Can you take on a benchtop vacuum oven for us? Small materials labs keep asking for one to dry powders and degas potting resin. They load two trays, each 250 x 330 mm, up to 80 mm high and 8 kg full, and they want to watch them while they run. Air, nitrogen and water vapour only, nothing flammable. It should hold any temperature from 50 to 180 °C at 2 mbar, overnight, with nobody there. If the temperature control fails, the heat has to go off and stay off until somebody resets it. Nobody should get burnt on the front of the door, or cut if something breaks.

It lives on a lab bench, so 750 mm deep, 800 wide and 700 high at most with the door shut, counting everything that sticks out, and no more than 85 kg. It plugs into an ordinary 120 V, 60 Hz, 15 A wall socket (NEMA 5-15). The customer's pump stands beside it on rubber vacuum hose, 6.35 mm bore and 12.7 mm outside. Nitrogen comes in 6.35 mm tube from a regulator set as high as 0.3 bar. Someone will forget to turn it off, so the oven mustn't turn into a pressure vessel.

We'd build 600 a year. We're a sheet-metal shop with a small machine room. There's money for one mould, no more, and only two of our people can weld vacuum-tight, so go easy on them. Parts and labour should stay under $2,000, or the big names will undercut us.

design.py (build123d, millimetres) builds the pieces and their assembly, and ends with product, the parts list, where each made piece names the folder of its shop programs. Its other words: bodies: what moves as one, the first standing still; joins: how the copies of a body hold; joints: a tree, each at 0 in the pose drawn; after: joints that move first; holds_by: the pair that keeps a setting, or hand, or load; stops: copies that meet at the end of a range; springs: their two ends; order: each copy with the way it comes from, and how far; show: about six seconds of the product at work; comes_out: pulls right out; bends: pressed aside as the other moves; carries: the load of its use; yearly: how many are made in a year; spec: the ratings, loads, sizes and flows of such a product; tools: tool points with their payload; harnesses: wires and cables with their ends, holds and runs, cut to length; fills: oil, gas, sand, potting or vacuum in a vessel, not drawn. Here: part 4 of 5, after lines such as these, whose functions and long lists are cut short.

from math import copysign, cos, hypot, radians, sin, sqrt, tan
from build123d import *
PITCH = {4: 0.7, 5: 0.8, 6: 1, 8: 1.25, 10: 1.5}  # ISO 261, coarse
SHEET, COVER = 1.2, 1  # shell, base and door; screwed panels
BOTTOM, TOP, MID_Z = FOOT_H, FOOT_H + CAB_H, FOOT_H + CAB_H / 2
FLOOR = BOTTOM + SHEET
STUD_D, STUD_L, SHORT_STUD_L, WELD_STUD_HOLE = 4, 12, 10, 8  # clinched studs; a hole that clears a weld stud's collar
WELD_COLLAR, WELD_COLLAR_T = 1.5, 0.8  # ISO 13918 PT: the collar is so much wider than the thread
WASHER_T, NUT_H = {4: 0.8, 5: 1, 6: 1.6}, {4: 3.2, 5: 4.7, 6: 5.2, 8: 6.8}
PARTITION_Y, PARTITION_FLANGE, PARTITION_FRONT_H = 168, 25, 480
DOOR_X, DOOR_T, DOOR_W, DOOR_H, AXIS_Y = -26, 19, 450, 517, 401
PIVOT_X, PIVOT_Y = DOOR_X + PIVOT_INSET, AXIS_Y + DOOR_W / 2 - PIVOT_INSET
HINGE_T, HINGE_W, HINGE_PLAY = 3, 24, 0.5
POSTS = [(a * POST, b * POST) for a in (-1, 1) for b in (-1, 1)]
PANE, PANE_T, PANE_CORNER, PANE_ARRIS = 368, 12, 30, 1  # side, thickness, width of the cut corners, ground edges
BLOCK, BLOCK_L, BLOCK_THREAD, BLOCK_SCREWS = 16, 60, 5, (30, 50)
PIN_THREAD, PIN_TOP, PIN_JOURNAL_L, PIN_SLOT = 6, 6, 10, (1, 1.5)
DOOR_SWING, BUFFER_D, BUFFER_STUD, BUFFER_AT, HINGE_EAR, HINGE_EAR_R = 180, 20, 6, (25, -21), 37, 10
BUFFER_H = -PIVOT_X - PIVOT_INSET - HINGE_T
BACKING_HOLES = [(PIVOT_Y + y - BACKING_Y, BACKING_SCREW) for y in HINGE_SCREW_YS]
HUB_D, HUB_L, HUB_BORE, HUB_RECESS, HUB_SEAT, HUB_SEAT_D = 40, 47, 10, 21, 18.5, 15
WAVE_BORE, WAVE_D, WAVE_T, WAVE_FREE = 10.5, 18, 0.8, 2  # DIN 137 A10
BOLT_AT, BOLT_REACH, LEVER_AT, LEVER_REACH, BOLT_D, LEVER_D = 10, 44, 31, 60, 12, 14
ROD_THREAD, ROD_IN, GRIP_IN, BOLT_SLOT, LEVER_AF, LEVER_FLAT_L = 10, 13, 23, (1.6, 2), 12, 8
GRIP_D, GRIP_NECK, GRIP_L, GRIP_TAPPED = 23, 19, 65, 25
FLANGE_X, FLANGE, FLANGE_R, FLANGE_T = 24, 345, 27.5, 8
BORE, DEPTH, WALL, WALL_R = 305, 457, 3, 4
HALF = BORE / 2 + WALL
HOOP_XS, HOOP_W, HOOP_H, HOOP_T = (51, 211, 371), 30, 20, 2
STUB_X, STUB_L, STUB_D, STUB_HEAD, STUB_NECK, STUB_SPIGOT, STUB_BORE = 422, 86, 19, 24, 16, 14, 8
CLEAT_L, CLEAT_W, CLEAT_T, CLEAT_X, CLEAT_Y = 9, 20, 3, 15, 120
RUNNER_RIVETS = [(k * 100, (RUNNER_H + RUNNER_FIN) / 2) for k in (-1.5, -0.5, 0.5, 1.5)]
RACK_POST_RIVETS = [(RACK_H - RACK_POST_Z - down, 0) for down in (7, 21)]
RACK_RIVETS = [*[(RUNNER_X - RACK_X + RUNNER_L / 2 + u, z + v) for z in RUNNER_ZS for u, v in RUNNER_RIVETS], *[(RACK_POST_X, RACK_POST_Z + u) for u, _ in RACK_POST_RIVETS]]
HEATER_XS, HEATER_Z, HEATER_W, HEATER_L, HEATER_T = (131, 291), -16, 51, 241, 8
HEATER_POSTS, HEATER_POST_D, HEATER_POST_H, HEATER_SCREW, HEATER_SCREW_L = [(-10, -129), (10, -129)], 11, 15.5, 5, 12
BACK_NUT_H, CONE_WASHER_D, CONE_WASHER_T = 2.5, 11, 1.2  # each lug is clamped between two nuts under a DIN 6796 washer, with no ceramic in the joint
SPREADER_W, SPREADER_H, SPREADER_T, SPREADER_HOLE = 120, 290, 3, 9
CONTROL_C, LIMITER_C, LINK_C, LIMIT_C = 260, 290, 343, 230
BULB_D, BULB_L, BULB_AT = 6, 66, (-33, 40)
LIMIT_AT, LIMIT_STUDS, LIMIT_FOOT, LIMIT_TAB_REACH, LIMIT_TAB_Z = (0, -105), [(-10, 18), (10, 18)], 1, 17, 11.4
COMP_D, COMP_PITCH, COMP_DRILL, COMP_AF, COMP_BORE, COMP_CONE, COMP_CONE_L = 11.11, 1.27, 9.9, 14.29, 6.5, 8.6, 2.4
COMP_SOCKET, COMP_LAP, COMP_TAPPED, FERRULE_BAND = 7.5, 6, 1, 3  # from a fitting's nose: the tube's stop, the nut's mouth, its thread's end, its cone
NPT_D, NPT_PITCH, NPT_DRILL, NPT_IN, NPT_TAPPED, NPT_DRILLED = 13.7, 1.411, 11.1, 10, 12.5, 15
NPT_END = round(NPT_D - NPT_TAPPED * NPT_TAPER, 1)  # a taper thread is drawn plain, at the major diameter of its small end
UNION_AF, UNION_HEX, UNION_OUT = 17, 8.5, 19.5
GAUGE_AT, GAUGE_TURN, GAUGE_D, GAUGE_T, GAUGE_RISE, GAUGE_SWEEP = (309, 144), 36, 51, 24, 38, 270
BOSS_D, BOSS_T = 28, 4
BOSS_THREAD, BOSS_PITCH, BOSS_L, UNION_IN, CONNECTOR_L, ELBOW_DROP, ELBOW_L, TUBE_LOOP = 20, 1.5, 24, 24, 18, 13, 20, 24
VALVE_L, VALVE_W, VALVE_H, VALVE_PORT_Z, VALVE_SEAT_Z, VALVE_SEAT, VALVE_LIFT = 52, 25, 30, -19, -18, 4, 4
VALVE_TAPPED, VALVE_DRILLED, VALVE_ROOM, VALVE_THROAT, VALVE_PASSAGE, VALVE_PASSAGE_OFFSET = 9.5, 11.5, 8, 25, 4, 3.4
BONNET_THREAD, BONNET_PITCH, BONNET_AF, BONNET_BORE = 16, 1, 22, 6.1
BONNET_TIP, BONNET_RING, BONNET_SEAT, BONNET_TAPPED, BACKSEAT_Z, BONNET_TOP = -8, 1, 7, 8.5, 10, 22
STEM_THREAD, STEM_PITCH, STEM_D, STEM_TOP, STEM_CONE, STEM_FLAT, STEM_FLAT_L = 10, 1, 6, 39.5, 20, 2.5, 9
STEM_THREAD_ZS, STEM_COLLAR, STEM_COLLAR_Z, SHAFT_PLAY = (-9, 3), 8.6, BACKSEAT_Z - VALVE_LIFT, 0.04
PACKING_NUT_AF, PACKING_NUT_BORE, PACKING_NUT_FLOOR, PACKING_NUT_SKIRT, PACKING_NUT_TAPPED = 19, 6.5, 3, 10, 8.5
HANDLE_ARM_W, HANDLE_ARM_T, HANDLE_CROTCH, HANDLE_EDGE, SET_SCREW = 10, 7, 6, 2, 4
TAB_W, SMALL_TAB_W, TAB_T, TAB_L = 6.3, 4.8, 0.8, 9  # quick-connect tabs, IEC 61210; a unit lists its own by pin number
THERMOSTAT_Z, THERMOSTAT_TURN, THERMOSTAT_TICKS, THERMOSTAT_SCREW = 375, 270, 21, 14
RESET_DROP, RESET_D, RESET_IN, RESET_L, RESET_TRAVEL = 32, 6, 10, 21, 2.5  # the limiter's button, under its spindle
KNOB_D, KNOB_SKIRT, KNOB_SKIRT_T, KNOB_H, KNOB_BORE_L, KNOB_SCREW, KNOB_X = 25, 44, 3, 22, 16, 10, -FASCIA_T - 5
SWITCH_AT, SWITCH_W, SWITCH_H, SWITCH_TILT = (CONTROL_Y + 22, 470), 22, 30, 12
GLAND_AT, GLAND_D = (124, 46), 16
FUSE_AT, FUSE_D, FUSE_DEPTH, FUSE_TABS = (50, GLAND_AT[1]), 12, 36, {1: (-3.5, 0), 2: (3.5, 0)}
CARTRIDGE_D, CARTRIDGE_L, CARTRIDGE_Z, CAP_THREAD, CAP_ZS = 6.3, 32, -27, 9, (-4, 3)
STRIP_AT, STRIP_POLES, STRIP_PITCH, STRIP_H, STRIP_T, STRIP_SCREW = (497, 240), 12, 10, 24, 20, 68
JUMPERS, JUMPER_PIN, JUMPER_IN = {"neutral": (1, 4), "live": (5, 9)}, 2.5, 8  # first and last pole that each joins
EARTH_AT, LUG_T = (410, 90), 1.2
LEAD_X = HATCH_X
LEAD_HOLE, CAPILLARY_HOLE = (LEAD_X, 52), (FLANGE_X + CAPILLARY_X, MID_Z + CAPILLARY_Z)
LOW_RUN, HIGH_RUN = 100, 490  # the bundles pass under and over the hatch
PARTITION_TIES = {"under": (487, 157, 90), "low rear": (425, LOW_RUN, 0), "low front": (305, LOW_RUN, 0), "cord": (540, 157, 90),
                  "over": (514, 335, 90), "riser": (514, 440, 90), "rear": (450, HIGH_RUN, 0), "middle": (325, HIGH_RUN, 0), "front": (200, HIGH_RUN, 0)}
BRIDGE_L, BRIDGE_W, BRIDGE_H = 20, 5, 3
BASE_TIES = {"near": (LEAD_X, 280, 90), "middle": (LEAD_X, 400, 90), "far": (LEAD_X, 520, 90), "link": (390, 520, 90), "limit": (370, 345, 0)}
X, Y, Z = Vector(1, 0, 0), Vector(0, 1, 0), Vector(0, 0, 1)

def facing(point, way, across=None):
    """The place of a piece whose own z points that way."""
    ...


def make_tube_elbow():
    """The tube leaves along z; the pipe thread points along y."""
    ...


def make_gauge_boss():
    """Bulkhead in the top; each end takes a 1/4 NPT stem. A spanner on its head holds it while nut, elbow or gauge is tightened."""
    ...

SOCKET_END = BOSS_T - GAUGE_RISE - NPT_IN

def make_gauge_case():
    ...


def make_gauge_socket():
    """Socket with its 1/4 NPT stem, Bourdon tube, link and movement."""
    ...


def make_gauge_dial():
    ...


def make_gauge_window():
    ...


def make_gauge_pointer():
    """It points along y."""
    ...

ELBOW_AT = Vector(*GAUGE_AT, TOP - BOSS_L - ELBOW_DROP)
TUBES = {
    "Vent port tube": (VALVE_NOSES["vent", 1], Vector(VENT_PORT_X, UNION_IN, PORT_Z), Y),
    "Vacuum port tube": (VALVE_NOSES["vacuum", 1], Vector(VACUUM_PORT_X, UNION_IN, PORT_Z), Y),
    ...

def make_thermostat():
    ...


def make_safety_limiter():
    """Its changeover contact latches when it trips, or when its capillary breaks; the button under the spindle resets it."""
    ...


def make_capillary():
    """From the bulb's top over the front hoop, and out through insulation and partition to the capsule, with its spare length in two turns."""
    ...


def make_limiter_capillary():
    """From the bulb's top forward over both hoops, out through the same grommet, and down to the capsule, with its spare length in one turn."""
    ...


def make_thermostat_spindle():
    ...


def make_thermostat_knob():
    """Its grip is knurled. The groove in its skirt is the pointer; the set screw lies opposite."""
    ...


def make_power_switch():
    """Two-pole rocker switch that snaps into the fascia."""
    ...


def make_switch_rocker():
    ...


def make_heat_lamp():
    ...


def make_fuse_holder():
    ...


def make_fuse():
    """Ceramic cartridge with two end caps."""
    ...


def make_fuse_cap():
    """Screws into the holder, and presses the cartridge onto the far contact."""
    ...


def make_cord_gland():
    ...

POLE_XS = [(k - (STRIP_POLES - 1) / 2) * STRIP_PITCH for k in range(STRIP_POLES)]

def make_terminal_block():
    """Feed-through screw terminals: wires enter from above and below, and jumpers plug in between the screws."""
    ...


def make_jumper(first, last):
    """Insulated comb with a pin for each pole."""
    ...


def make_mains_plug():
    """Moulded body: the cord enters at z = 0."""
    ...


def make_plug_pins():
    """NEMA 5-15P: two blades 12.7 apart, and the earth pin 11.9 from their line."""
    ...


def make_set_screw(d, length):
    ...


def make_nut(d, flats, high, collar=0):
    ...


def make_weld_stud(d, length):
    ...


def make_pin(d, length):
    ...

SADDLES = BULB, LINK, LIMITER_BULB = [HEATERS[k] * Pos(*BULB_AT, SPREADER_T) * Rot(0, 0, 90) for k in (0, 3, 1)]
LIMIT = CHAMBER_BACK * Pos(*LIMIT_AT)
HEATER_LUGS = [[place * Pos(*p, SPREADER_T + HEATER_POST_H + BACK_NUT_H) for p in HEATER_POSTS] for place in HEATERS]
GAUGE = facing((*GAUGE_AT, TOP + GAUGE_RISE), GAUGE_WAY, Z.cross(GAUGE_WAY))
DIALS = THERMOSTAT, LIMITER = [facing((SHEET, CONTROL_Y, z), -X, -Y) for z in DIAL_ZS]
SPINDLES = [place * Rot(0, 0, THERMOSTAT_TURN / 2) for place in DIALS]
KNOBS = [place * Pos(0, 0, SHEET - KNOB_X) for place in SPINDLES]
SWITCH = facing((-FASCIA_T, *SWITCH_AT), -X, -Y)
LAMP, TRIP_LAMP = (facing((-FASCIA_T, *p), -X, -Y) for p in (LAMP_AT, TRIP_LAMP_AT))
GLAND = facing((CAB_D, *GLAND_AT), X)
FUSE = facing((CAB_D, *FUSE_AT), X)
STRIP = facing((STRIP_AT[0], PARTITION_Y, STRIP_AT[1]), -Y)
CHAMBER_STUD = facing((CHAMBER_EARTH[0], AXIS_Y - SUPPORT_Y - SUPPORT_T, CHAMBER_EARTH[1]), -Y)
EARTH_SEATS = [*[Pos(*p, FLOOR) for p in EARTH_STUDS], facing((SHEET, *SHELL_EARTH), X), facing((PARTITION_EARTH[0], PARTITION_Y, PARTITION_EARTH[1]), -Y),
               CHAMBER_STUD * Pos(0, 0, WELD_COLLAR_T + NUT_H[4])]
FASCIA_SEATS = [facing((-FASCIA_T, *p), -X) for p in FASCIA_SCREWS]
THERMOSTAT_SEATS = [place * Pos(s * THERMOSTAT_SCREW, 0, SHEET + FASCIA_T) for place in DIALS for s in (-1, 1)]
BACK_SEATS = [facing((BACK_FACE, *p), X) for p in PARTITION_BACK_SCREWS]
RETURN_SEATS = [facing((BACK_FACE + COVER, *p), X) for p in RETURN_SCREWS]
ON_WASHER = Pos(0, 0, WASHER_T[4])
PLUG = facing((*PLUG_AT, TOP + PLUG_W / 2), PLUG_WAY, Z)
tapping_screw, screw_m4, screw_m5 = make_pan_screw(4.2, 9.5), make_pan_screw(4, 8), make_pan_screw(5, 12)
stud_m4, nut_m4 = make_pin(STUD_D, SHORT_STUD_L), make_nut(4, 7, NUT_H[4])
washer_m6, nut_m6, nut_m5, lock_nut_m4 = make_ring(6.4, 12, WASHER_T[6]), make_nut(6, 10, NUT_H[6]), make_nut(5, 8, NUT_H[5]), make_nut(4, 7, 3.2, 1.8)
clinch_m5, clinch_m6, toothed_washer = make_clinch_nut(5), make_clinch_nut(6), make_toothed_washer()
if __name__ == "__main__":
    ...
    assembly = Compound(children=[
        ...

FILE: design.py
        Pos(*GAUGE_AT, TOP) * make_gauge_boss(),  # Gauge boss-1
        facing((*GAUGE_AT, TOP - SHEET), -Z) * make_nut(BOSS_THREAD, 30, 10),  # Gauge boss nut-1
        facing(ELBOW_AT, -Y) * make_tube_elbow(),  # Gauge elbow-1
        GAUGE * make_gauge_socket(),  # Gauge socket-1
        GAUGE * make_gauge_case(),  # Gauge case-1
        GAUGE * make_gauge_dial(),  # Gauge dial-1
        GAUGE * make_gauge_window(),  # Gauge window-1
        GAUGE * Rot(0, 0, -GAUGE_SWEEP / 2) * make_gauge_pointer(),  # Gauge pointer-1

        THERMOSTAT * make_thermostat(),  # Control thermostat-1
        Location() * make_capillary(),  # Capillary-1
        SPINDLES[0] * make_thermostat_spindle(),  # Thermostat spindle-1
        LIMITER * make_safety_limiter(),  # Safety limiter-1
        Location() * make_limiter_capillary(),  # Limiter capillary-1
        SPINDLES[1] * make_thermostat_spindle(),  # Limiter spindle-1
        LIMITER * Pos(0, -RESET_DROP, -RESET_IN) * make_pin(RESET_D, RESET_L),  # Reset button-1
        *[seat * ON_WASHER * screw_m4 for seat in THERMOSTAT_SEATS],  # Thermostat screw
        *[place * make_thermostat_knob() for place in KNOBS],  # Thermostat knob
        *[place * facing((0, -STEM_FLAT - 10, KNOB_SCREW), -Y) * make_set_screw(SET_SCREW, 10) for place in KNOBS],  # Knob set screw
        SWITCH * make_power_switch(),  # Power switch-1
        SWITCH * Rot(SWITCH_TILT, 0, 0) * make_switch_rocker(),  # Switch rocker-1
        LAMP * make_heat_lamp(),  # Heat lamp-1
        TRIP_LAMP * make_heat_lamp(),  # Trip lamp-1
        FUSE * make_fuse_holder(),  # Fuse holder-1
        FUSE * facing((0, 0, -SHEET), -Z) * make_nut(FUSE_D, 18, 6),  # Fuse holder nut-1
        FUSE * Pos(0, 0, CARTRIDGE_Z) * make_fuse(),  # Fuse-1
        FUSE * make_fuse_cap(),  # Fuse cap-1
        GLAND * make_cord_gland(),  # Cord gland-1
        GLAND * facing((0, 0, -SHEET), -Z) * make_nut(GLAND_D, 24, 8),  # Gland nut-1
        STRIP * make_terminal_block(),  # Terminal block-1
        *[STRIP * Pos(s * STRIP_SCREW, 0, 3) * tapping_screw for s in (-1, 1)],  # Terminal block screw
        STRIP * Pos(0, 0, STRIP_T) * make_jumper(*JUMPERS["neutral"]),  # Neutral jumper-1
        STRIP * Pos(0, 0, STRIP_T) * make_jumper(*JUMPERS["live"]),  # Live jumper-1

        *[seat * Pos(0, 0, -t) * make_pin(STUD_D, STUD_L) for seat, t in zip(EARTH_SEATS, [SHEET] * 5 + [COVER])],  # Earth stud
        CHAMBER_STUD * make_weld_stud(STUD_D, 16),  # Chamber earth stud-1
        CHAMBER_STUD * Pos(0, 0, WELD_COLLAR_T) * nut_m4,  # Earth back nut-1
        *[seat * toothed_washer for seat in EARTH_SEATS],  # Earth washer
        *[seat * toothed_washer for seat in FASCIA_SEATS + THERMOSTAT_SEATS + BACK_SEATS + RETURN_SEATS],  # Panel washer
        *[seat * Pos(0, 0, WASHER_T[4] + LUG_T) * lock_nut_m4 for seat in EARTH_SEATS],  # Earth nut
        PLUG * make_mains_plug(),  # Mains plug-1
        PLUG * make_plug_pins(),  # Plug pins-1
    ])


# ---------------------------------------------------------------- product

def copies(name, count, first=1):
    return [f"{name}-{k}" for k in range(first, first + count)]


def made(name, material, finish, *threads, **words):
    return {name: {"folder": name.lower().replace(" ", "_"), "material": material, "finish": finish, **({"threads": list(threads)} if threads else {}), **words}}


def bought(name, what, material, finish, grams, *threads, **words):
    return {name: {"bought": what, "material": material, "finish": finish, "grams": grams, **({"threads": list(threads)} if threads else {}), **words}}


def standard(what, *names, **words):
    return {name: {"bought": what, **words} for name in names}


def thread(male, d, pitch, start, end):
    """From and to are heights on the piece's z axis, or points."""
    start, end = ([0, 0, p] if isinstance(p, (int, float)) else list(p) for p in (start, end))
    return {"male": male, "d": d, "pitch": pitch, "from": start, "to": end}


def hinge_threads(s):
    """For the pin and the buffer; s is 1 for the upper bracket."""
    y, z = BUFFER_AT
    return thread(FEMALE, PIN_THREAD, 1, 0, -s * HINGE_T), thread(FEMALE, BUFFER_STUD, 1, (-PIVOT_X - HINGE_T, y, s * z), (-PIVOT_X, y, s * z))


def put(what, way=None, travel=40):
    step = {"put": [what] if isinstance(what, str) else what}
    return {**step, "from": list(way), "travel": travel} if way else step


def lead(what, *moves):
    """A step of several straight moves, from the place outward."""
    return {**put(what), "path": [list(move) for move in moves]}


def group(name, *steps):
    return {"group": name, "steps": list(steps)}


def point(place, x=0, y=0, z=0):
    return list((place * Pos(x, y, z)).position)


DC01, GALVANISED, S235, SS304, SS303 = "steel DC01", "galvanised steel DX51D", "mild steel S235", "stainless steel 304", "stainless steel 303"
AL5052, AL6061, BRASS = "aluminium 5052-H32", "aluminium 6061-T6", "brass C360"
WHITE, STAINLESS, ZINC, ANODISED, BLACK = "#e3e0db paint", "stainless steel", "zinc steel", "anodised aluminium", "black plastic"
MALE, FEMALE, NPT, COMP, BONNET = True, False, (NPT_END, NPT_PITCH), (COMP_D, COMP_PITCH), (BONNET_THREAD, BONNET_PITCH)
ROD, LEVER_END = (ROD_THREAD, PITCH[ROD_THREAD]), LEVER_REACH - HUB_SEAT
TOOTHED_WASHER = ("toothed lock washer DIN 6797 A 4.3", "spring steel", ZINC, 0.2)
GAUGE_UNIT = "Bourdon vacuum gauge 2 in, 0 to 30 inHg, 1/4 NPT bottom stem"
THERMOSTAT_UNIT = f"hydraulic capillary thermostat 40 to {CONTROL_C} C, 120 V 20 A"
LIMITER_UNIT = f"adjustable capillary safety thermostat 50 to {LIMITER_C} C, manual reset, changeover contact, 120 V 16 A"
CASE_THREADS = [thread(FEMALE, 4, 0.7, (s * THERMOSTAT_SCREW, 0, 0), (s * THERMOSTAT_SCREW, 0, -8)) for s in (-1, 1)]
SWITCH_UNIT = "lit two-pole rocker switch 22 x 30, 125 V 20 A"
PLUG_UNIT = "moulded mains plug NEMA 5-15P, 125 V 15 A"
BATT, BOARD = "glass wool batt 48 kg/m3, die cut, sewn into glass cloth", ("ceramic fibre board", "#ece6d6 felt")
GLASS_WOOL = ("glass wool felt", "#ece6d6 felt")
CONNECTOR = ("male compression connector 1/4 tube x 1/4 NPT", "brass", "brass", 22, thread(MALE, *NPT, 0, -NPT_IN), thread(MALE, *COMP, 9, CONNECTOR_L))
FERRULE = ("compression ferrule 1/4 in", "brass", "brass", 1)
SHORT_STUD = ("weld stud ISO 13918 PT M6x16 A2", SS304, STAINLESS, 3.5, thread(MALE, 6, 1, 1, 16))

PIECES = {
    **made("Base", DC01, WHITE), **made("Base rail", DC01, WHITE), **made("Shell", DC01, WHITE), **made("Partition", GALVANISED, ZINC),
    **made("Back panel", DC01, WHITE), **made("Service panel", DC01, WHITE), **made("Far panel", DC01, WHITE),
    **made("Front trim", SS304, STAINLESS), **made("Fascia", AL5052, "aluminium"), **made("Hatch cover", GALVANISED, ZINC), **made("Port plate", GALVANISED, ZINC),
    **bought("Foot", "rubber foot 38 x 15 with M6 x 10 stud", "rubber", "black rubber", 24, thread(MALE, 6, 1, 0, 10)),
    **bought("Hole plug", "snap-in hole plug 7/8 in", "PA6", BLACK, 1.5),
    **bought("Grommet", "silicone grommet 16 x 20", "silicone", "black rubber", 1.3),
    **standard("TAPPING 4.2x9.5", "Shell screw", "Partition screw", "Back panel screw", "Service panel screw", "Far panel screw", "Trim screw", "Terminal block screw"),
    **standard("ISO7045 M4x8", "Panel return screw", "Back bonding screw", "Fascia screw"), **standard("CLINCH M4", "Panel nut"),
    **standard("STUD M4x10", "Hatch stud"), **standard("ISO10511 M4", "Hatch nut"),
    **standard("CLINCH M6", "Foot nut", "Rail nut"), **standard("CLINCH M5", "Stile nut", "Keeper nut"),

    **made("Chamber port half", SS304, STAINLESS), **made("Chamber plain half", SS304, STAINLESS), **made("Chamber back", SS304, STAINLESS),
    **made("Chamber flange", SS304, STAINLESS), **made("Hoop channel", SS304, STAINLESS), **made("Back rib", SS304, STAINLESS),
    **made("Port stub", SS304, STAINLESS, thread(FEMALE, *NPT, STUB_L, STUB_L - NPT_TAPPED)),
    **made("Door gasket", "silicone", "#b5442c rubber"), **made("Near support", SS304, STAINLESS), **made("Far support", SS304, STAINLESS),
    **made("Shelf rack", AL5052, ANODISED), **made("Shelf runner", "aluminium 6063-T6", ANODISED), **made("Shelf", AL5052, ANODISED),
    **made("Rack post", "aluminium 6063-T6", ANODISED), **made("Rack cleat", SS304, STAINLESS),
    **bought("Rack rivet", "solid countersunk rivet 3 x 8, aluminium", "aluminium 5052-H32", "aluminium", 0.2, set=True),
    **bought("Heater stud", "weld stud ISO 13918 PT M6x25 A2", SS304, STAINLESS, 5.5, thread(MALE, 6, 1, 1, 25)),
    **bought("Sensor stud", *SHORT_STUD), **bought("Support stud", *SHORT_STUD),
    **bought("Chamber earth stud", "weld stud ISO 13918 PT M4x16 A2", SS304, STAINLESS, 1.6, thread(MALE, STUD_D, PITCH[STUD_D], WELD_COLLAR_T, 16)),
    **standard("ISO4032 M4", "Earth back nut", material=SS304, finish=STAINLESS),
    **standard("ISO7089 M6", "Support washer", "Heater washer", "Sensor washer", material=SS304, finish=STAINLESS),
    **standard("ISO4032 M6", "Support nut", "Support lock nut", "Heater nut", "Sensor nut", material=SS304, finish=STAINLESS),
    **standard("ISO7089 M6", "Rail washer"), **standard("ISO4017 M6x12", "Rail bolt"),
    **bought("Bottom insulation", f"{BATT}, floor", *GLASS_WOOL, 560), **bought("Top insulation", f"{BATT}, roof", *GLASS_WOOL, 580),
    **bought("Back insulation", f"{BATT}, back", *GLASS_WOOL, 820), **bought("Board pad", "self-adhesive glass felt pad 30 x 30 x 3", *GLASS_WOOL, 0.5),
    **made("Near insulation", *BOARD), **made("Far insulation", *BOARD), **made("Heater insulation", *BOARD),
    **bought("Thermometer", "bimetal dial thermometer 0 to 250 C on a foot", SS304, STAINLESS, 60),

    **made("Heat spreader", AL5052, "aluminium"), **made("Heater brace", SS304, STAINLESS),
    **made("Bulb bracket", "stainless spring steel 301", STAINLESS, flexible=True),
    **bought("Strip heater", "sheathed strip heater 51 x 241, 120 V 300 W (48 ohm)", SS304, "blackened steel", 330,
             *[thread(MALE, HEATER_SCREW, PITCH[HEATER_SCREW], (*p, HEATER_POST_H), (*p, HEATER_POST_H + HEATER_SCREW_L)) for p in HEATER_POSTS]),
    **standard("ISO4032 M5", "Lug nut", material=SS304, finish=STAINLESS), **standard("ISO4035 M5", "Lug back nut", material=SS304, finish=STAINLESS),
    # 1.55 high when free, and drawn pressed flat
    **bought("Lug washer", "conical spring washer DIN 6796 M5, heat-resisting stainless 17-7PH", "stainless spring steel 301", STAINLESS, 0.7),
    **bought("Sensing bulb", THERMOSTAT_UNIT, "copper", "copper", 12),
    **bought("Fusible link", f"thermal fuse {LINK_C} C, 120 V 15 A, in glass sleeving", "ceramic steatite", "white ceramic", 6),
    **bought("Limit thermostat", f"bimetal limit thermostat {LIMIT_C} C, 120 V 15 A", "ceramic steatite", "white ceramic", 12),

    **made("Door frame", DC01, WHITE), **made("Door stile", DC01, WHITE), **made("Safety shield", "PC", "clear"),
    # Full vacuum puts 21 MPa into the pane, which only tempered glass bears for good; it comes finished from the glassworks.
    **bought("Sealing pane", f"tempered glass pane {PANE} x {PANE} x {PANE_T}, ASTM C1048 kind FT, edges ground", "soda-lime glass", "clear", 4030),
    **made("Pane clip", SS304, STAINLESS), **made("Pane spring", SS304, STAINLESS), **made("Spring sleeve", BRASS, "brass"),
    **made("Pane carrier", GALVANISED, ZINC), **bought("Clip washer", *TOOTHED_WASHER), **standard("ISO4032 M4", "Clip nut"),
    **standard("STUD M4x10", "Clip stud", material="stainless steel 420", finish=STAINLESS),  # hardened, to clinch in stainless sheet
    **bought("Pane pad", "silicone edge clip for 12 mm glass, 30 long", "silicone", "#b5442c rubber", 1.5),
    **bought("Pane screw", "shoulder screw ISO 7379 6 x 20, M5, A2", SS304, STAINLESS, 8, thread(MALE, 5, 0.8, 0, -9.5)),
    **standard("ISO7089 M5", "Stile washer", material=SS304, finish=STAINLESS),
    **standard("STUD M4x12", "Shield stud", "Earth stud"), **standard("NYLON M4", "Shield washer"), **standard("ISO10511 M4", "Shield nut", "Earth nut"),
    **made("Upper hinge", S235, WHITE, *hinge_threads(1)), **made("Lower hinge", S235, WHITE, *hinge_threads(-1)),
    **bought("Door buffer", f"rubber buffer {BUFFER_D} x {BUFFER_H} with M6 x 6 stud, 70 Shore A", "rubber", "black rubber", 7, thread(MALE, BUFFER_STUD, 1, 0, -BUFFER_STUD)),
    **made("Hinge backing", S235, WHITE, *[thread(FEMALE, BLOCK_THREAD, PITCH[BLOCK_THREAD], (0, *p), (HINGE_T, *p)) for p in BACKING_HOLES]),
    **made("Upper hinge block", AL6061, "aluminium"), **made("Lower hinge block", AL6061, "aluminium"),
    **made("Hinge pin", "stainless steel 420", STAINLESS, thread(MALE, 6, 1, PIN_TOP, -HINGE_T)), **standard("NYLON M5", "Hinge washer"),
    **bought("Hinge bush", "flanged sintered bronze bush 5 x 8 x 6", "sintered bronze", "bronze", 1.5),
    **standard("DIN1587 M6", "Hinge dome nut"), **standard("ISO7045 M5x12", "Hinge screw", "Block screw", "Latch plate screw", "Keeper screw"),
    **made("Latch plate", SS304, STAINLESS), **made("Latch keeper", SS304, STAINLESS),
    **made("Latch hub", BRASS, "chrome", thread(FEMALE, *ROD, (HUB_SEAT, 0, BOLT_AT), (HUB_BORE / 2, 0, BOLT_AT)),
           thread(FEMALE, *ROD, (0, -HUB_SEAT, LEVER_AT), (0, -HUB_BORE / 2, LEVER_AT))),
    **made("Latch bolt", "bronze CuAl10", "bronze", thread(MALE, *ROD, -3, -ROD_IN)),
    **made("Latch lever", SS303, STAINLESS, thread(MALE, *ROD, -3, -ROD_IN), thread(MALE, *ROD, LEVER_END + 3, LEVER_END + GRIP_IN)),
    **bought("Latch grip", "phenolic taper grip 23 x 65, M10", "bakelite", BLACK, 28, thread(FEMALE, *ROD, 0, GRIP_TAPPED)),
    **bought("Latch pivot screw", "shoulder screw ISO 7379 10 x 40, M8, A2", SS304, STAINLESS, 40, thread(MALE, 8, 1.25, 0, -13)),
    **standard("ISO2338 6x14", "Latch stop pin"),
    **bought("Latch wave washer", f"single-wave spring washer DIN 137 A10, {WAVE_BORE} x {WAVE_D} x {WAVE_T}, {WAVE_FREE} high", "spring steel", "blackened steel", 1.1, flexible=True),
    **standard("ISO4032 M5", "Latch plate nut"), **standard("ISO4032 M8", "Latch pivot nut"),  # both with thread lock

    **made("Valve body", BRASS, "brass", thread(FEMALE, *BONNET, 0, -VALVE_TAPPED),
           *[thread(FEMALE, *NPT, (s * VALVE_L / 2, 0, VALVE_PORT_Z), (s * (VALVE_L / 2 - NPT_TAPPED), 0, VALVE_PORT_Z)) for s in (-1, 1)]),
    **made("Valve bonnet", BRASS, "brass", thread(MALE, *BONNET, BONNET_RING - 2, BONNET_TIP), thread(MALE, *BONNET, BONNET_SEAT + 2, BONNET_TOP),
           thread(FEMALE, STEM_THREAD, STEM_PITCH, BONNET_TIP, BONNET_TAPPED)),
    **made("Valve stem", "stainless steel 316", STAINLESS, thread(MALE, STEM_THREAD, STEM_PITCH, *STEM_THREAD_ZS)),
    **made("Valve packing", "PTFE", "white plastic"), **made("Packing follower", BRASS, "brass"),
    **made("Packing nut", BRASS, "brass", thread(FEMALE, *BONNET, -PACKING_NUT_SKIRT, PACKING_NUT_TAPPED - PACKING_NUT_SKIRT)),
    **made("Valve handle", AL6061, "black anodised aluminium"),
    **bought("Bonnet seal", "copper sealing ring DIN 7603 16 x 20 x 1", "copper", "copper", 1),
    **bought("Valve panel nut", "panel nut M16x1, 3 thick", "brass", "nickel", 5, thread(FEMALE, *BONNET, 0, 3)),
    **standard("ISO4026 M4x6", "Handle set screw"),
    **bought("Valve connector", *CONNECTOR), **bought("Stub connector", *CONNECTOR),
    **{name: made(name, "copper", "copper")[name] for name in TUBES},
    **bought("Tube nut", "compression nut 1/4 in, 7/16-20", "brass", "brass", 10, thread(FEMALE, *COMP, -COMP_LAP, COMP_TAPPED)),
    **bought("Tube ferrule", *FERRULE), **bought("Port ferrule", *FERRULE),
    **made("Bulkhead union", BRASS, "brass", thread(MALE, *COMP, -2.5, -UNION_IN), thread(MALE, *COMP, UNION_HEX + 2.5, UNION_OUT)),
    **bought("Union lock nut", "bulkhead lock nut 7/16-20", "brass", "brass", 6, thread(FEMALE, *COMP, 0, 6)),
    **made("Port nut", BRASS, "brass", thread(FEMALE, *COMP, -COMP_LAP, COMP_TAPPED)),
    **made("Nipple nut", BRASS, "brass", thread(FEMALE, *COMP, -COMP_LAP, COMP_TAPPED)), **made("Hose nipple", BRASS, "nickel"),
    **bought("Hose clip", "worm-drive hose clip SAE size 4, 6 to 16 mm", SS304, STAINLESS, 6),
    **made("Gauge boss", BRASS, "nickel", thread(MALE, BOSS_THREAD, BOSS_PITCH, -3, -BOSS_L),
           thread(FEMALE, *NPT, BOSS_T, BOSS_T - NPT_TAPPED), thread(FEMALE, *NPT, -BOSS_L, NPT_TAPPED - BOSS_L)),
    **standard("ISO4035 M20x1.5", "Gauge boss nut"),
    **bought("Gauge elbow", "male compression elbow 1/4 tube x 1/4 NPT", "brass", "brass", 42,
             thread(MALE, *NPT, (0, ELBOW_DROP - 2, 0), (0, ELBOW_DROP + NPT_IN, 0)), thread(MALE, *COMP, ELBOW_L - 9, ELBOW_L)),
    **bought("Gauge socket", GAUGE_UNIT, "brass", "nickel", 62, thread(MALE, *NPT, (0, SOCKET_END + NPT_IN + 2, 0), (0, SOCKET_END, 0))),
    **bought("Gauge case", GAUGE_UNIT, "steel", "#17191d paint", 30), **bought("Gauge dial", GAUGE_UNIT, "aluminium", "#efe9dc paint", 4),
    **bought("Gauge window", GAUGE_UNIT, "PC", "clear", 3), **bought("Gauge pointer", GAUGE_UNIT, "aluminium", "black paint", 0.2),

    **bought("Control thermostat", THERMOSTAT_UNIT, "steel", ZINC, 75, *CASE_THREADS),
    **bought("Thermostat spindle", THERMOSTAT_UNIT, "brass", "brass", 8), **bought("Capillary", THERMOSTAT_UNIT, "copper", "copper", 6, flexible=True),
    **bought("Safety limiter", LIMITER_UNIT, "steel", ZINC, 90, *CASE_THREADS), **bought("Limiter spindle", LIMITER_UNIT, "brass", "brass", 8),
    **bought("Reset button", LIMITER_UNIT, "PA6 V0", "#c0281e plastic", 1), **bought("Limiter bulb", LIMITER_UNIT, "copper", "copper", 12),
    **bought("Limiter capillary", LIMITER_UNIT, "copper", "copper", 9, flexible=True),
    **standard("ISO7045 M4x8", "Thermostat screw"), **standard("ISO4026 M4x10", "Knob set screw"),
    **made("Thermostat knob", AL6061, "black anodised aluminium"),
    **bought("Power switch", SWITCH_UNIT, "PA6 V0", BLACK, 14), **bought("Switch rocker", SWITCH_UNIT, "PC V0", "#1f9d4a plastic", 3),
    **bought("Heat lamp", "snap-in neon indicator lamp 1/2 in, 120 V 0.3 W", "PC V0", "#e8821e plastic", 6),
    **bought("Trip lamp", "snap-in neon indicator lamp 1/2 in, red, 120 V 0.3 W", "PC V0", "#c0281e plastic", 6),
    **bought("Fuse holder", "panel fuse holder 6.3 x 32, 250 V 20 A", "bakelite", BLACK, 9, thread(MALE, FUSE_D, 1, 0, -12), thread(FEMALE, CAP_THREAD, 1, CAP_ZS[1], CAP_ZS[0] - 2)),
    **bought("Fuse", "ceramic cartridge fuse 6.3 x 32, 250 V 15 A", "ceramic steatite", "white ceramic", 2.5),
    **bought("Fuse cap", "screw cap for the panel fuse holder", "bakelite", BLACK, 3, thread(MALE, CAP_THREAD, 1, *CAP_ZS)),
    **standard("ISO4035 M12x1", "Fuse holder nut"), **standard("GLAND M16", "Cord gland"), **standard("ISO4035 M16x1.5", "Gland nut"),
    **bought("Terminal block", "terminal block 12-pole, 10 pitch, 300 V 20 A", "PA6 V0", "#d8d4c4 plastic", 78),
    **bought("Neutral jumper", "insulated push-in jumper comb 4-pole, 10 pitch", "copper", "#2a62b8 plastic", 3),
    **bought("Live jumper", "insulated push-in jumper comb 5-pole, 10 pitch", "copper", "#c0281e plastic", 4),
    **bought("Earth washer", *TOOTHED_WASHER), **bought("Panel washer", *TOOTHED_WASHER),
    **bought("Mains plug", PLUG_UNIT, "PVC", BLACK, 32), **bought("Plug pins", PLUG_UNIT, "brass", "nickel", 8),
}

PORT_HALF, PLAIN_HALF = "Chamber port half-1", "Chamber plain half-1"
UNDER_HOOPS, NEAR_HOOPS, FAR_HOOPS, TOP_HOOPS = (copies("Hoop channel", len(HOOP_XS), 1 + k * len(HOOP_XS)) for k in range(4))
NEAR_STUDS = copies("Heater stud", 6) + copies("Sensor stud", 2) + copies("Sensor stud", 2, 5)
RIVETED = [copy for k in (0, 1) for copy in [*[c for c in copies("Shelf runner", 2, 1 + 2 * k) for _ in RUNNER_RIVETS], *[f"Rack post-{k + 1}"] * len(RACK_POST_RIVETS)]]
FAR_STUDS, BACK_STUDS = copies("Heater stud", 6, 7) + copies("Sensor stud", 2, 3), copies("Sensor stud", 2, 7)
TUBE_ENDS = [f"{name}-1" for name in TUBES for _ in range(2)]
JOINS = [
    # Spot welds
    *[[rail, "Base-1", "weld"] for rail in copies("Base rail", 2)],
    ["Hinge backing-1", "Shell-1", "weld"], ["Hinge backing-2", "Base-1", "weld"],
    *[[stile, "Door frame-1", "weld"] for stile in copies("Door stile", 2)],
    # TIG: vacuum seams from inside, stiffeners stitched outside, cleats at their ends only, so that they trap no gas.
    [PLAIN_HALF, PORT_HALF, "weld"], ["Rack cleat-1", PORT_HALF, "weld"], ["Rack cleat-2", PLAIN_HALF, "weld"],
    *[[end, half, "weld"] for end in ("Chamber back-1", "Chamber flange-1") for half in (PORT_HALF, PLAIN_HALF)],
    *[[copy, PORT_HALF, "weld"] for copy in copies("Port stub", 3) + UNDER_HOOPS + NEAR_HOOPS + TOP_HOOPS],
    *[[copy, PLAIN_HALF, "weld"] for copy in UNDER_HOOPS + FAR_HOOPS + TOP_HOOPS],
    *[[a, b, "weld"] for sides in (NEAR_HOOPS, FAR_HOOPS) for ends in (UNDER_HOOPS, TOP_HOOPS) for a, b in zip(sides, ends)],
    *[[rib, "Chamber back-1", "weld"] for rib in copies("Back rib", 2)],
    # Stud welds
    *[[stud, PORT_HALF, "weld"] for stud in NEAR_STUDS], *[[stud, PLAIN_HALF, "weld"] for stud in FAR_STUDS], *[[stud, "Chamber back-1", "weld"] for stud in BACK_STUDS],
    ["Chamber earth stud-1", "Near support-1", "weld"],
    *[[stud, UNDER_HOOPS[k], "weld"] for stud, k in zip(copies("Support stud", 4), (0, 0, -1, -1))],
    # Nuts and studs are clinched: the sheet flows into a groove in the shank, which is drawn plain
    *[[copy, "Base-1", "press"] for copy in copies("Foot nut", 4) + copies("Earth stud", 4)],
    *[[nut, f"Base rail-{k // 2 + 1}", "press"] for k, nut in enumerate(copies("Rail nut", 4))],
    *[[nut, f"Door stile-{k // 2 + 1}", "press"] for k, nut in enumerate(copies("Stile nut", 4))],
    *[[copy, "Shell-1", "press"] for copy in ["Earth stud-5", *copies("Panel nut", 4)]],
    *[[copy, "Partition-1", "press"] for copy in ["Earth stud-6", *copies("Keeper nut", 2), *copies("Panel nut", 2, 5), *copies("Hatch stud", 3)]],
    *[[nut, "Back panel-1", "press"] for nut in copies("Panel nut", 4, 7)],
    *[[stud, clip, "press"] for stud, clip in zip(copies("Clip stud", 4), copies("Pane clip", 4))],
    *[[stud, "Door frame-1", "press"] for stud in copies("Shield stud", 4)],
    # Pressed, gripped, snapped in, riveted, stuck or laid on
    ["Hinge bush-1", "Upper hinge block-1", "press"], ["Hinge bush-2", "Lower hinge block-1", "press"], ["Latch stop pin-1", "Latch hub-1", "press"],
    ["Door gasket-1", "Chamber flange-1", "press"],
    ["Neutral jumper-1", "Terminal block-1", "press"], ["Live jumper-1", "Terminal block-1", "press"],  # plugged into spring contacts
    *[[ferrule, tube, "crimp"] for ferrule, tube in zip(copies("Tube ferrule", len(TUBE_ENDS)), TUBE_ENDS)],
    ["Hose clip-1", "Hose nipple-1", "clamp"],
    *[[pad, "Sealing pane-1", "clamp"] for pad in copies("Pane pad", 4)],
    *[[clip, pad, "clamp"] for clip, pad in zip(copies("Pane clip", 4), copies("Pane pad", 4))],
    ["Sensing bulb-1", "Bulb bracket-1", "clamp"], ["Fusible link-1", "Bulb bracket-2", "clamp"], ["Limiter bulb-1", "Bulb bracket-3", "clamp"],
    ["Hole plug-1", "Base-1", "snap"], ["Power switch-1", "Fascia-1", "snap"], ["Heat lamp-1", "Fascia-1", "snap"], ["Trip lamp-1", "Fascia-1", "snap"],
    *[[rivet, piece, "stake"] for rivet, inner in zip(copies("Rack rivet", len(RIVETED)), RIVETED) for piece in ("Shelf rack-1", inner)],
    *[["Back insulation-1", f"{side} support-1", "rests"] for side in ("Near", "Far")], *[["Top insulation-1", half, "rests"] for half in (PORT_HALF, PLAIN_HALF)],
    *[[block, f"{side} insulation-1", "rests"] for block, side in zip(copies("Heater insulation", 4), ("Near", "Near", "Far", "Far"))],
    *[[pad, "Far panel-1", "glue"] for pad in copies("Board pad", 4)],
    ["Shelf rack-1", PORT_HALF, "rests"], ["Shelf rack-1", PLAIN_HALF, "rests"], ["Thermometer-1", "Shelf-2", "rests"], ["Mains plug-1", "Shell-1", "rests"],
]


def valve_group(k):
    bonnet = group(f"bonnet {k}", put(f"Valve bonnet-{k}"), put(f"Valve stem-{k}", X, 70), put(f"Valve packing-{k}", -X), put(f"Packing follower-{k}", -X))
    return group(f"valve {k}", put(f"Valve body-{k}"), put(f"Valve connector-{2 * k - 1}", -Y), put(f"Valve connector-{2 * k}", Y),
                 put(f"Bonnet seal-{k}", -X), bonnet, put(f"@bonnet {k}", -X))


def tube_steps(k, name):
    """Nuts and ferrules go on at the bench; the tube then enters both fittings at once."""
    way = TUBES[name][2]
    return [group(name.lower(), put(f"{name}-1"), put(copies("Tube nut", 2, 2 * k + 1), -way, 200), put(copies("Tube ferrule", 2, 2 * k + 1), -way, 200)),
            lead(f"@{name.lower()}", way * (COMP_SOCKET + 0.5), X * 50 + Z * (-45 if name == "Gauge tube" else 50), -Y * 200)]


def clip_steps(k, way):
    return [put(f"Pane pad-{k}", way), group(f"clip {k}", put(f"Pane clip-{k}"), put(f"Clip stud-{k}", X)), put(f"@clip {k}", way)]


ORDER = [
    put("Base-1"), put(copies("Foot nut", 4), Z, 80), put(copies("Earth stud", 4), -Z), put("Hinge backing-2", Z, 80),
    *[step for k in (1, 2) for step in (group(f"rail {k}", put(f"Base rail-{k}"), put(copies("Rail nut", 2, 2 * k - 1), -Z)), put(f"@rail {k}", Z, 80))],
    put(copies("Foot", 4), -Z), put(copies("Earth washer", 4), Z, 80),
    put(copies("Bulkhead union", 2), -Y), lead("Port plate-1", Y * 30, Z * 60), lead(copies("Union lock nut", 2), Y * 30, Z * 60), put("Hole plug-1", -Y),

    group("chamber",
          put(PORT_HALF), put(copies("Port stub", 3), -Y), put(NEAR_STUDS, -Y, 100),
          put(PLAIN_HALF, Y), put(FAR_STUDS, Y), put(copies("Rack cleat", 2), -X), put("Chamber flange-1", -X), put("Chamber back-1", X), put(BACK_STUDS, X),
          put(copies("Back rib", 2), X), put(UNDER_HOOPS, -Z), put(NEAR_HOOPS, -Y, 100), put(FAR_HOOPS, Y), put(TOP_HOOPS, Z), put(copies("Support stud", 4), -Z),
          *[put(copies(name, count, 1 + k * count), way, 100) for k, way in enumerate((-Y, Y))
            for name, count in (("Heat spreader", 2), ("Strip heater", 2), ("Heater brace", 2), ("Heater washer", 6), ("Heater nut", 6), ("Lug back nut", 4))],
          put("Fusible link-1", Y, 100), put("Bulb bracket-2", Y, 100), put(copies("Sensor washer", 2, 3), Y, 100), put(copies("Sensor nut", 2, 3), Y, 100),
          put("Limit thermostat-1", X), put(copies("Sensor washer", 2, 7), X), put(copies("Sensor nut", 2, 7), X),
          group("support", put("Near support-1"), put("Chamber earth stud-1", -Y), put("Earth back nut-1", -Y)),
          put("Bottom insulation-1", -Z, 100), put("@support", -Z, 100), put("Far support-1", -Z, 100),
          # The rear nuts are only snug, and locked by a second nut, so that the hot chamber can slide in the slots.
          put(copies("Support washer", 4), -Z, 100), put(copies("Support nut", 4), -Z, 100), put(copies("Support lock nut", 2), -Z, 100)),
    put("@chamber", Z, 100), put("Earth washer-7", -Y),
    put(copies("Rail washer", 4), Z, 20), put(copies("Rail bolt", 4), Z, 20), put("Earth nut-3", Z, 80), put("Earth nut-7", -Y),
    *[put(copies(name, 4, first), way, 100) for first, way in ((1, -Y), (5, Y)) for name in ("Lug washer", "Lug nut")],
    put("Back insulation-1", X, 120), put("Top insulation-1", Z, 60),
    put("Near insulation-1", -Y, 300), put("Far insulation-1", Y, 100), put(copies("Heater insulation", 2, 3), Y, 100),
    group("partition", put("Partition-1"), lead(copies("Keeper nut", 2), X * 10, -Y * 40), lead(copies("Panel nut", 2, 5), -X * 10, -Y * 40),
          put([*copies("Hatch stud", 3), "Earth stud-6"], Y), put("Earth washer-6", -Y), put("Grommet-1", -Y),
          put("Terminal block-1", -Y), put(copies("Terminal block screw", 2), -Y), put(["Neutral jumper-1", "Live jumper-1"], -Y)),
    lead("@partition", Z * 0.5, -Y * 15, Z * 550), lead(copies("Partition screw", 2), Z * 60, -Y * 200),
    put("Earth nut-4", Z, 80), put("Earth nut-6", -Y), put(copies("Stub connector", 3), -Y, 180),
    put(["Cord gland-1", "Fuse holder-1"], X, 60), lead("Gland nut-1", -X * 10, Z * 60), lead("Fuse holder nut-1", -X * 50, Z * 60), put("Earth nut-1", Z, 80),
    put("Fuse-1", X, 50), put("Fuse cap-1", X),
    group("shell", put("Shell-1"), lead("Hinge backing-1", -Z * 30, X * 600), put(copies("Panel nut", 4), X, 600), put("Earth stud-5", -X), put("Fascia-1", -X),
          put(copies("Panel washer", 4), -X), put(copies("Fascia screw", 4), -X),
          put("Gauge boss-1", Z), put("Gauge boss nut-1", -Z, 600), put("Gauge elbow-1", -Z, 600)),
    put("@shell", Z, 600), put("Earth washer-5", X), put(copies("Shell screw", 6), -X), put("Earth nut-2", Z, 80), put("Earth nut-5", X),
    put("Front trim-1", -X), put(copies("Trim screw", 8), -X),

    *[step for k in (1, 2) for step in (valve_group(k), lead(f"@valve {k}", X * 115, -Y * 160))],
    put(copies("Valve panel nut", 2), -X, 60), put(copies("Packing nut", 2), -X, 60), put(copies("Valve handle", 2), -X), put(copies("Handle set screw", 2), -Z, 20),
    put(["Gauge socket-1", "Gauge case-1", "Gauge dial-1", "Gauge window-1", "Gauge pointer-1"], Z),
    lead(["Control thermostat-1", "Thermostat spindle-1"], X * 95, -Y * 140), lead(["Safety limiter-1", "Limiter spindle-1", "Reset button-1"], X * 95, -Y * 140),
    put(copies("Panel washer", 4, 5), -X), put(copies("Thermostat screw", 4), -X),
    # Thermostat and limiter are each one sealed unit with capillary and bulb. The grommet is slipped over both bulbs, these go in through the open hatch,
    # and the capillaries are laid sideways through the partition's slit into the board's slot.
    put(["Sensing bulb-1", "Limiter bulb-1"], -Y, 260), *[{**put(copy), "in_place": "threaded"} for copy in ("Capillary-1", "Limiter capillary-1")], put("Grommet-2", -Y, 15),
    put(["Bulb bracket-1", "Bulb bracket-3"], -Y, 260), *[put(copies(name, 2) + copies(name, 2, 5), -Y, 260) for name in ("Sensor washer", "Sensor nut")],
    put(copies("Heater insulation", 2), -Y, 260), put("Hatch cover-1", -Y, 200), put(copies("Hatch nut", 3), -Y, 200),
    put(copies("Thermostat knob", 2), -X), put(copies("Knob set screw", 2), -KNOBS[0].y_axis.direction, 20),
    put(["Power switch-1", "Switch rocker-1"], -X), put(["Heat lamp-1", "Trip lamp-1"], -X, 50),
    *[step for k, name in enumerate(TUBES) for step in tube_steps(k, name)],
    put("Port ferrule-1", -Y), put("Port nut-1", -Y),
    group("nipple", put("Hose nipple-1"), put("Nipple nut-1", -Y)), put("@nipple", -Y), put("Hose clip-1", -Y),

    put(["Upper hinge-1", "Lower hinge-1"], -X), put(copies("Hinge screw", 4), -X, 50), put(copies("Door buffer", 2), -X),
    put("Door gasket-1", -X, 60),
    group("rack", put("Shelf rack-1"), put(copies("Shelf runner", 4), -X, 400), put(copies("Rack post", 2), Z, 60),
          *[put(copies("Rack rivet", len(RACK_RIVETS), 1 + k * len(RACK_RIVETS)), way) for k, way in enumerate((-Y, Y))],
          put(copies("Shelf", 2), -X, 400), put("Thermometer-1", Z, 60)),
    lead("@rack", Z * (CLEAT_T + 1), -X * 500),
    group("door",
          put("Door frame-1"), put(copies("Shield stud", 4), -X),
          *[step for k in (1, 2) for step in (group(f"stile {k}", put(f"Door stile-{k}"), put(copies("Stile nut", 2, 2 * k - 1), -X)), put(f"@stile {k}", X))],
          *[step for k, name, way in ((1, "Upper", Z), (2, "Lower", -Z))
            for step in (group(f"block {k}", put(f"{name} hinge block-1"), put(f"Hinge bush-{k}", way)), put(f"@block {k}", X))],
          put(copies("Block screw", 4), Y),
          put("Safety shield-1", X), put(copies("Shield washer", 4), X), put(copies("Shield nut", 4), X),
          put("Latch plate-1", -X), put(copies("Latch plate screw", 2), -X), put(copies("Latch plate nut", 2), X),
          group("handle", put("Latch hub-1"), put("Latch stop pin-1", X), put("Latch bolt-1", -Y), put("Latch lever-1", -Z), put("Latch grip-1", -Z)),
          put("@handle", -X), put("Latch wave washer-1", -X), put("Latch pivot screw-1", -X, 70), put("Latch pivot nut-1", X),
          put(copies("Stile washer", 4), X), put(copies("Spring sleeve", 4), X), put(copies("Pane spring", 4), X),
          group("pane", put("Sealing pane-1"),
                *[step for k, p in enumerate(POSTS, 1) for step in clip_steps(k, Vector(0, *p).normalized())],
                put("Pane carrier-1", -X), put(copies("Clip washer", 4), -X), put(copies("Clip nut", 4), -X)),
          put("@pane", X), put(copies("Pane screw", 4), X, 50)),
    put("Hinge washer-2", Z, 20), put("@door", -X, 100), put("Hinge washer-1", -X),
    put("Hinge pin-1", Z, 100), put("Hinge pin-2", -Z, 50), put("Hinge dome nut-1", Z, 100), put("Hinge dome nut-2", -Z),
    lead("Latch keeper-1", Z * 35, -X * 80), put(copies("Keeper screw", 2), -X, 90),

    put(["Mains plug-1", "Plug pins-1"], Z, 80),
    group("back", put("Back panel-1"), put(copies("Panel nut", 4, 7), -X)),
    put("@back", X, 50), put(copies("Panel washer", 2, 9), X), put(copies("Back panel screw", 8) + copies("Back bonding screw", 2), X),
    group("far panel", put("Far panel-1"), put(copies("Board pad", 4), -Y)), put("@far panel", Y), put(copies("Far panel screw", 6), Y),
    put("Service panel-1", -Y, 70), put(copies("Service panel screw", 6), -Y, 60),
    put(copies("Panel washer", 4, 11), X), put(copies("Panel return screw", 4), X),
]


def pole(number, side):
    """A wire's way into the terminal block, from above (1) or below (-1)."""
    return point(STRIP, POLE_XS[number - 1], side * STRIP_H / 2, STRIP_T / 2)


def terminals(on, by, out, pins, **words):
    middle = [sum(p[k] for p in pins.values()) / len(pins) for k in range(3)]
    return {"on": on, "by": by, "at": middle, "out": list(out), "pins": {str(k): p for k, p in pins.items()}, **words}


def tab_tips(place, tabs, depth):
    return {pin: point(place, *at, -depth - TAB_L) for pin, at in tabs.items()}


def block_end(numbers, side, **words):
    return terminals("Terminal block-1", "ferrule", Z * side, {n: pole(n, side) for n in numbers}, **words)


def earth_lug(k, out, stud=None):
    seat = EARTH_SEATS[k - 1]
    return terminals(stud or f"Earth stud-{k}", "ring M4", out, {1: point(seat, z=WASHER_T[4])}, row=list(seat.z_axis.direction))


def partition_tie(name, d):
    x, z, turn = PARTITION_TIES[name]
    return {"tie": "Partition-1", "at": [x, PARTITION_Y - BRIDGE_H - d / 2, z], "along": list(Z if turn else X)}


def base_tie(name, d):
    x, y, turn = BASE_TIES[name]
    return {"tie": "Base-1", "at": [x, y, FLOOR + d / 2], "along": list(Y if turn else X)}


def dressed(*via, **words):
    return {"via": [list(v) if isinstance(v, tuple) else v for v in via], "dressed": True, **words}


# Supply: 120 V 60 Hz, 10 A, by the mains cord. There is no other supply, and the pump stands apart.
#   live: cord - fuse 15 A (L1) - power switch (L2) - safety limiter (LS) - control thermostat (L3) - fusible link (L4) - limit thermostat (L5)
#   - four heaters of 2.5 A and the heat lamp. Tripped, the limiter feeds the trip lamp (LT) instead
#   neutral: cord (N) - power switch (N1) - heaters and lamps. Earth: cord - its own stud in the base; bonds from the base to the shell, the chamber's support and the partition
#   the bare hatch cover is earthed by its studs; back and side panels, fascia, thermostat and limiter by M4 screws on toothed washers
#   terminal block: 1 to 4 N1 and 5 to 9 L5, each with its jumper; 10 L3, 11 N, 12 L1
#   "Heater leads" reach heaters and cut-outs from below; "Controls" reach switch, limiter, thermostat and lamps
COIL = [(474, 250, 22), (475, 180, 24), (474, 131, 24), (464, 98, 24), (438, 82, 24), (403, 82, 24), (362, 90, 24), (320, 103, 24), (275, 110, 22), (236, 128, 18),
        (218, 158, 13), (222, 188, 9), (245, 212, 6), (275, 224, 5), (305, 227, 5), (330, 221, 5), (353, 204, 5), (374, 174, 5), (389, 141, 5), (397, 110, 5),
        (397, 80, 5), (388, 56, 5), (368, 46, 5), (347, 51, 5), (323, 68, 5), (305, 95, 5), (294, 120, 5), (289, 150, 6), (300, 192, 12), (330, 227, 17),
        (357, 234, 12), (402, 226, 5), (440, 220, 5), (476, 228, 5), (512, 262, 5), (548, 310, 5), (590, 340, 5), (618, 338, -14), (624, 322, -55)]
CORD_WAY = [(x, y, TOP + z) for x, y, z in COIL] + [(612, 285, 400), (610, 228, 250), (630, 175, 125), (634, 147, 72), (620, 130, 49)]
HOT_WIRE, PANEL_WIRE = "AWG14 mica glass", "AWG14"  # UL 5107 (nickel-plated, 450 C) with bare nickel lugs; UL 1015
NEAR_LEADS, FAR_LEADS = (AXIS_Y + s * (HALF + SPREADER_T + HEATER_POST_H + BACK_NUT_H) for s in (-1, 1))
FRONT_LEADS, REAR_LEADS = (FLANGE_X + x for x in HEATER_XS)
LINK_IN, LINK_OUT, LINK_LEADS, LINK_BOW = REAR_LEADS - 42, REAR_LEADS + 38, FAR_LEADS - 7, MID_Z + 120
LIMIT_LEADS, LIMIT_IN, LIMIT_OUT, LIMIT_BOW = FLANGE_X + DEPTH + WALL + LIMIT_TAB_Z, AXIS_Y + 44, AXIS_Y - 44, MID_Z + LIMIT_AT[1] - 14

HARNESSES = [
    # The link's own leads are short, and crimped to these wires inside its sleeving
    {"name": "Cut-out link", "after": "Rail bolt-4",
     "ends": {"link": terminals("Fusible link-1", "lead", -Z, {1: point(LINK, -BULB_L / 2, 0, BULB_D / 2)}),
              "limit": terminals("Limit thermostat-1", "spade 6.3", Y, {1: point(LIMIT, LIMIT_TAB_REACH, 0, LIMIT_TAB_Z)})},
     "holds": {"floor": base_tie("link", 4)},
     "runs": [dressed("link", 359, (LINK_OUT, LINK_LEADS, 250), (LINK_OUT, LINK_LEADS, 110), (LINK_OUT, LINK_LEADS + 5, 75), (360, 592, 48), (374, 594, 27), (388, 568, 20), "floor"),
              dressed("floor", 293, (398, 480, 20), (440, 450, 24), (482, LIMIT_IN, 42), (LIMIT_LEADS, LIMIT_IN, 75), (LIMIT_LEADS, LIMIT_IN, LIMIT_BOW), "limit")],
     "wires": [["L4", "link.1", "limit.1", f"{HOT_WIRE} black", 10]]},
    {"name": "Heater leads", "after": "Rail bolt-4",
     "ends": {"block": block_end(range(1, 11), -1, after="@partition"),
              **{f"h{k}": terminals(f"Strip heater-{k}", "ring M5", -Z, dict(enumerate(map(point, lugs), 1)), row=list(lugs[0].z_axis.direction))
                 for k, lugs in enumerate(HEATER_LUGS, 1)},
              "link": terminals("Fusible link-1", "lead", Z, {1: point(LINK, BULB_L / 2, 0, BULB_D / 2)}),
              "limit": terminals("Limit thermostat-1", "spade 6.3", -Y, {1: point(LIMIT, -LIMIT_TAB_REACH, 0, LIMIT_TAB_Z)})},
     "holds": {**{name: {**partition_tie(name, 14), "after": "@partition"} for name in ("under", "low rear", "low front")},
               **{name: base_tie(name, 10) for name in ("near", "middle", "far")}, "floor": base_tie("limit", 4),
               "fork": {"at": [LEAD_X, PARTITION_Y + 16, LEAD_HOLE[1]], "along": list(Y)}},
     "runs": [["block", 76, "under"], dressed("under", 98, (474, 158, LOW_RUN + 12), "low rear"), ["low rear", 121, "low front"],
              dressed("low front", 149, (270, 152, LOW_RUN - 2), (244, 130, 80), (LEAD_X, 131, 60), (LEAD_X, 150, LEAD_HOLE[1]), "fork"),
              *[dressed("fork", 174, ((x + LEAD_X) / 2, 208, 53), (x, NEAR_LEADS - 4, 68), (x, NEAR_LEADS, 100), f"h{k}") for k, x in ((1, FRONT_LEADS), (2, REAR_LEADS))],
              dressed("fork", 109, (LEAD_X, 201, 42), (LEAD_X, 214, 23), (LEAD_X, 255, 22), "near"), ["near", 121, "middle", 121, "far"],
              *[dressed("far", 239, (LEAD_X + s * 5, 570, 21), (LEAD_X + s * 25, 598, 28), (x - s * 10, 590, 52), (x, FAR_LEADS, 90), f"h{k}")
                for k, s, x in ((3, -1, FRONT_LEADS), (4, 1, REAR_LEADS))],
              dressed("far", 576, (LEAD_X + 1, 570, 21), (LEAD_X + 8, 602, 30), (LINK_IN - 12, 594, 58), (LINK_IN, LINK_LEADS + 4, 78), (LINK_IN, LINK_LEADS, 110),
                      (LINK_IN, LINK_LEADS, LINK_BOW - 25), (LINK_IN + 20, LINK_LEADS, LINK_BOW), (LINK_OUT - 22, LINK_LEADS, LINK_BOW), (LINK_OUT - 3, LINK_LEADS - 4, LINK_BOW - 22), "link"),
              dressed("near", 172, (LEAD_X + 8, 315, 20), (LEAD_X + 45, 343, 19), "floor"),
              dressed("floor", 272, (440, 352, 24), (482, LIMIT_OUT, 42), (LIMIT_LEADS, LIMIT_OUT, 75), (LIMIT_LEADS, LIMIT_OUT, LIMIT_BOW), "limit")],
     "wires": [*[["N1", f"block.{k}", f"h{k}.1", f"{HOT_WIRE} white", 2.5] for k in range(1, 5)],
               *[["L5", f"block.{k + 4}", f"h{k}.2", f"{HOT_WIRE} red", 2.5] for k in range(1, 5)],
               ["L5", "block.9", "limit.1", f"{HOT_WIRE} red", 10], ["L3", "block.10", "link.1", f"{HOT_WIRE} black", 10]]},
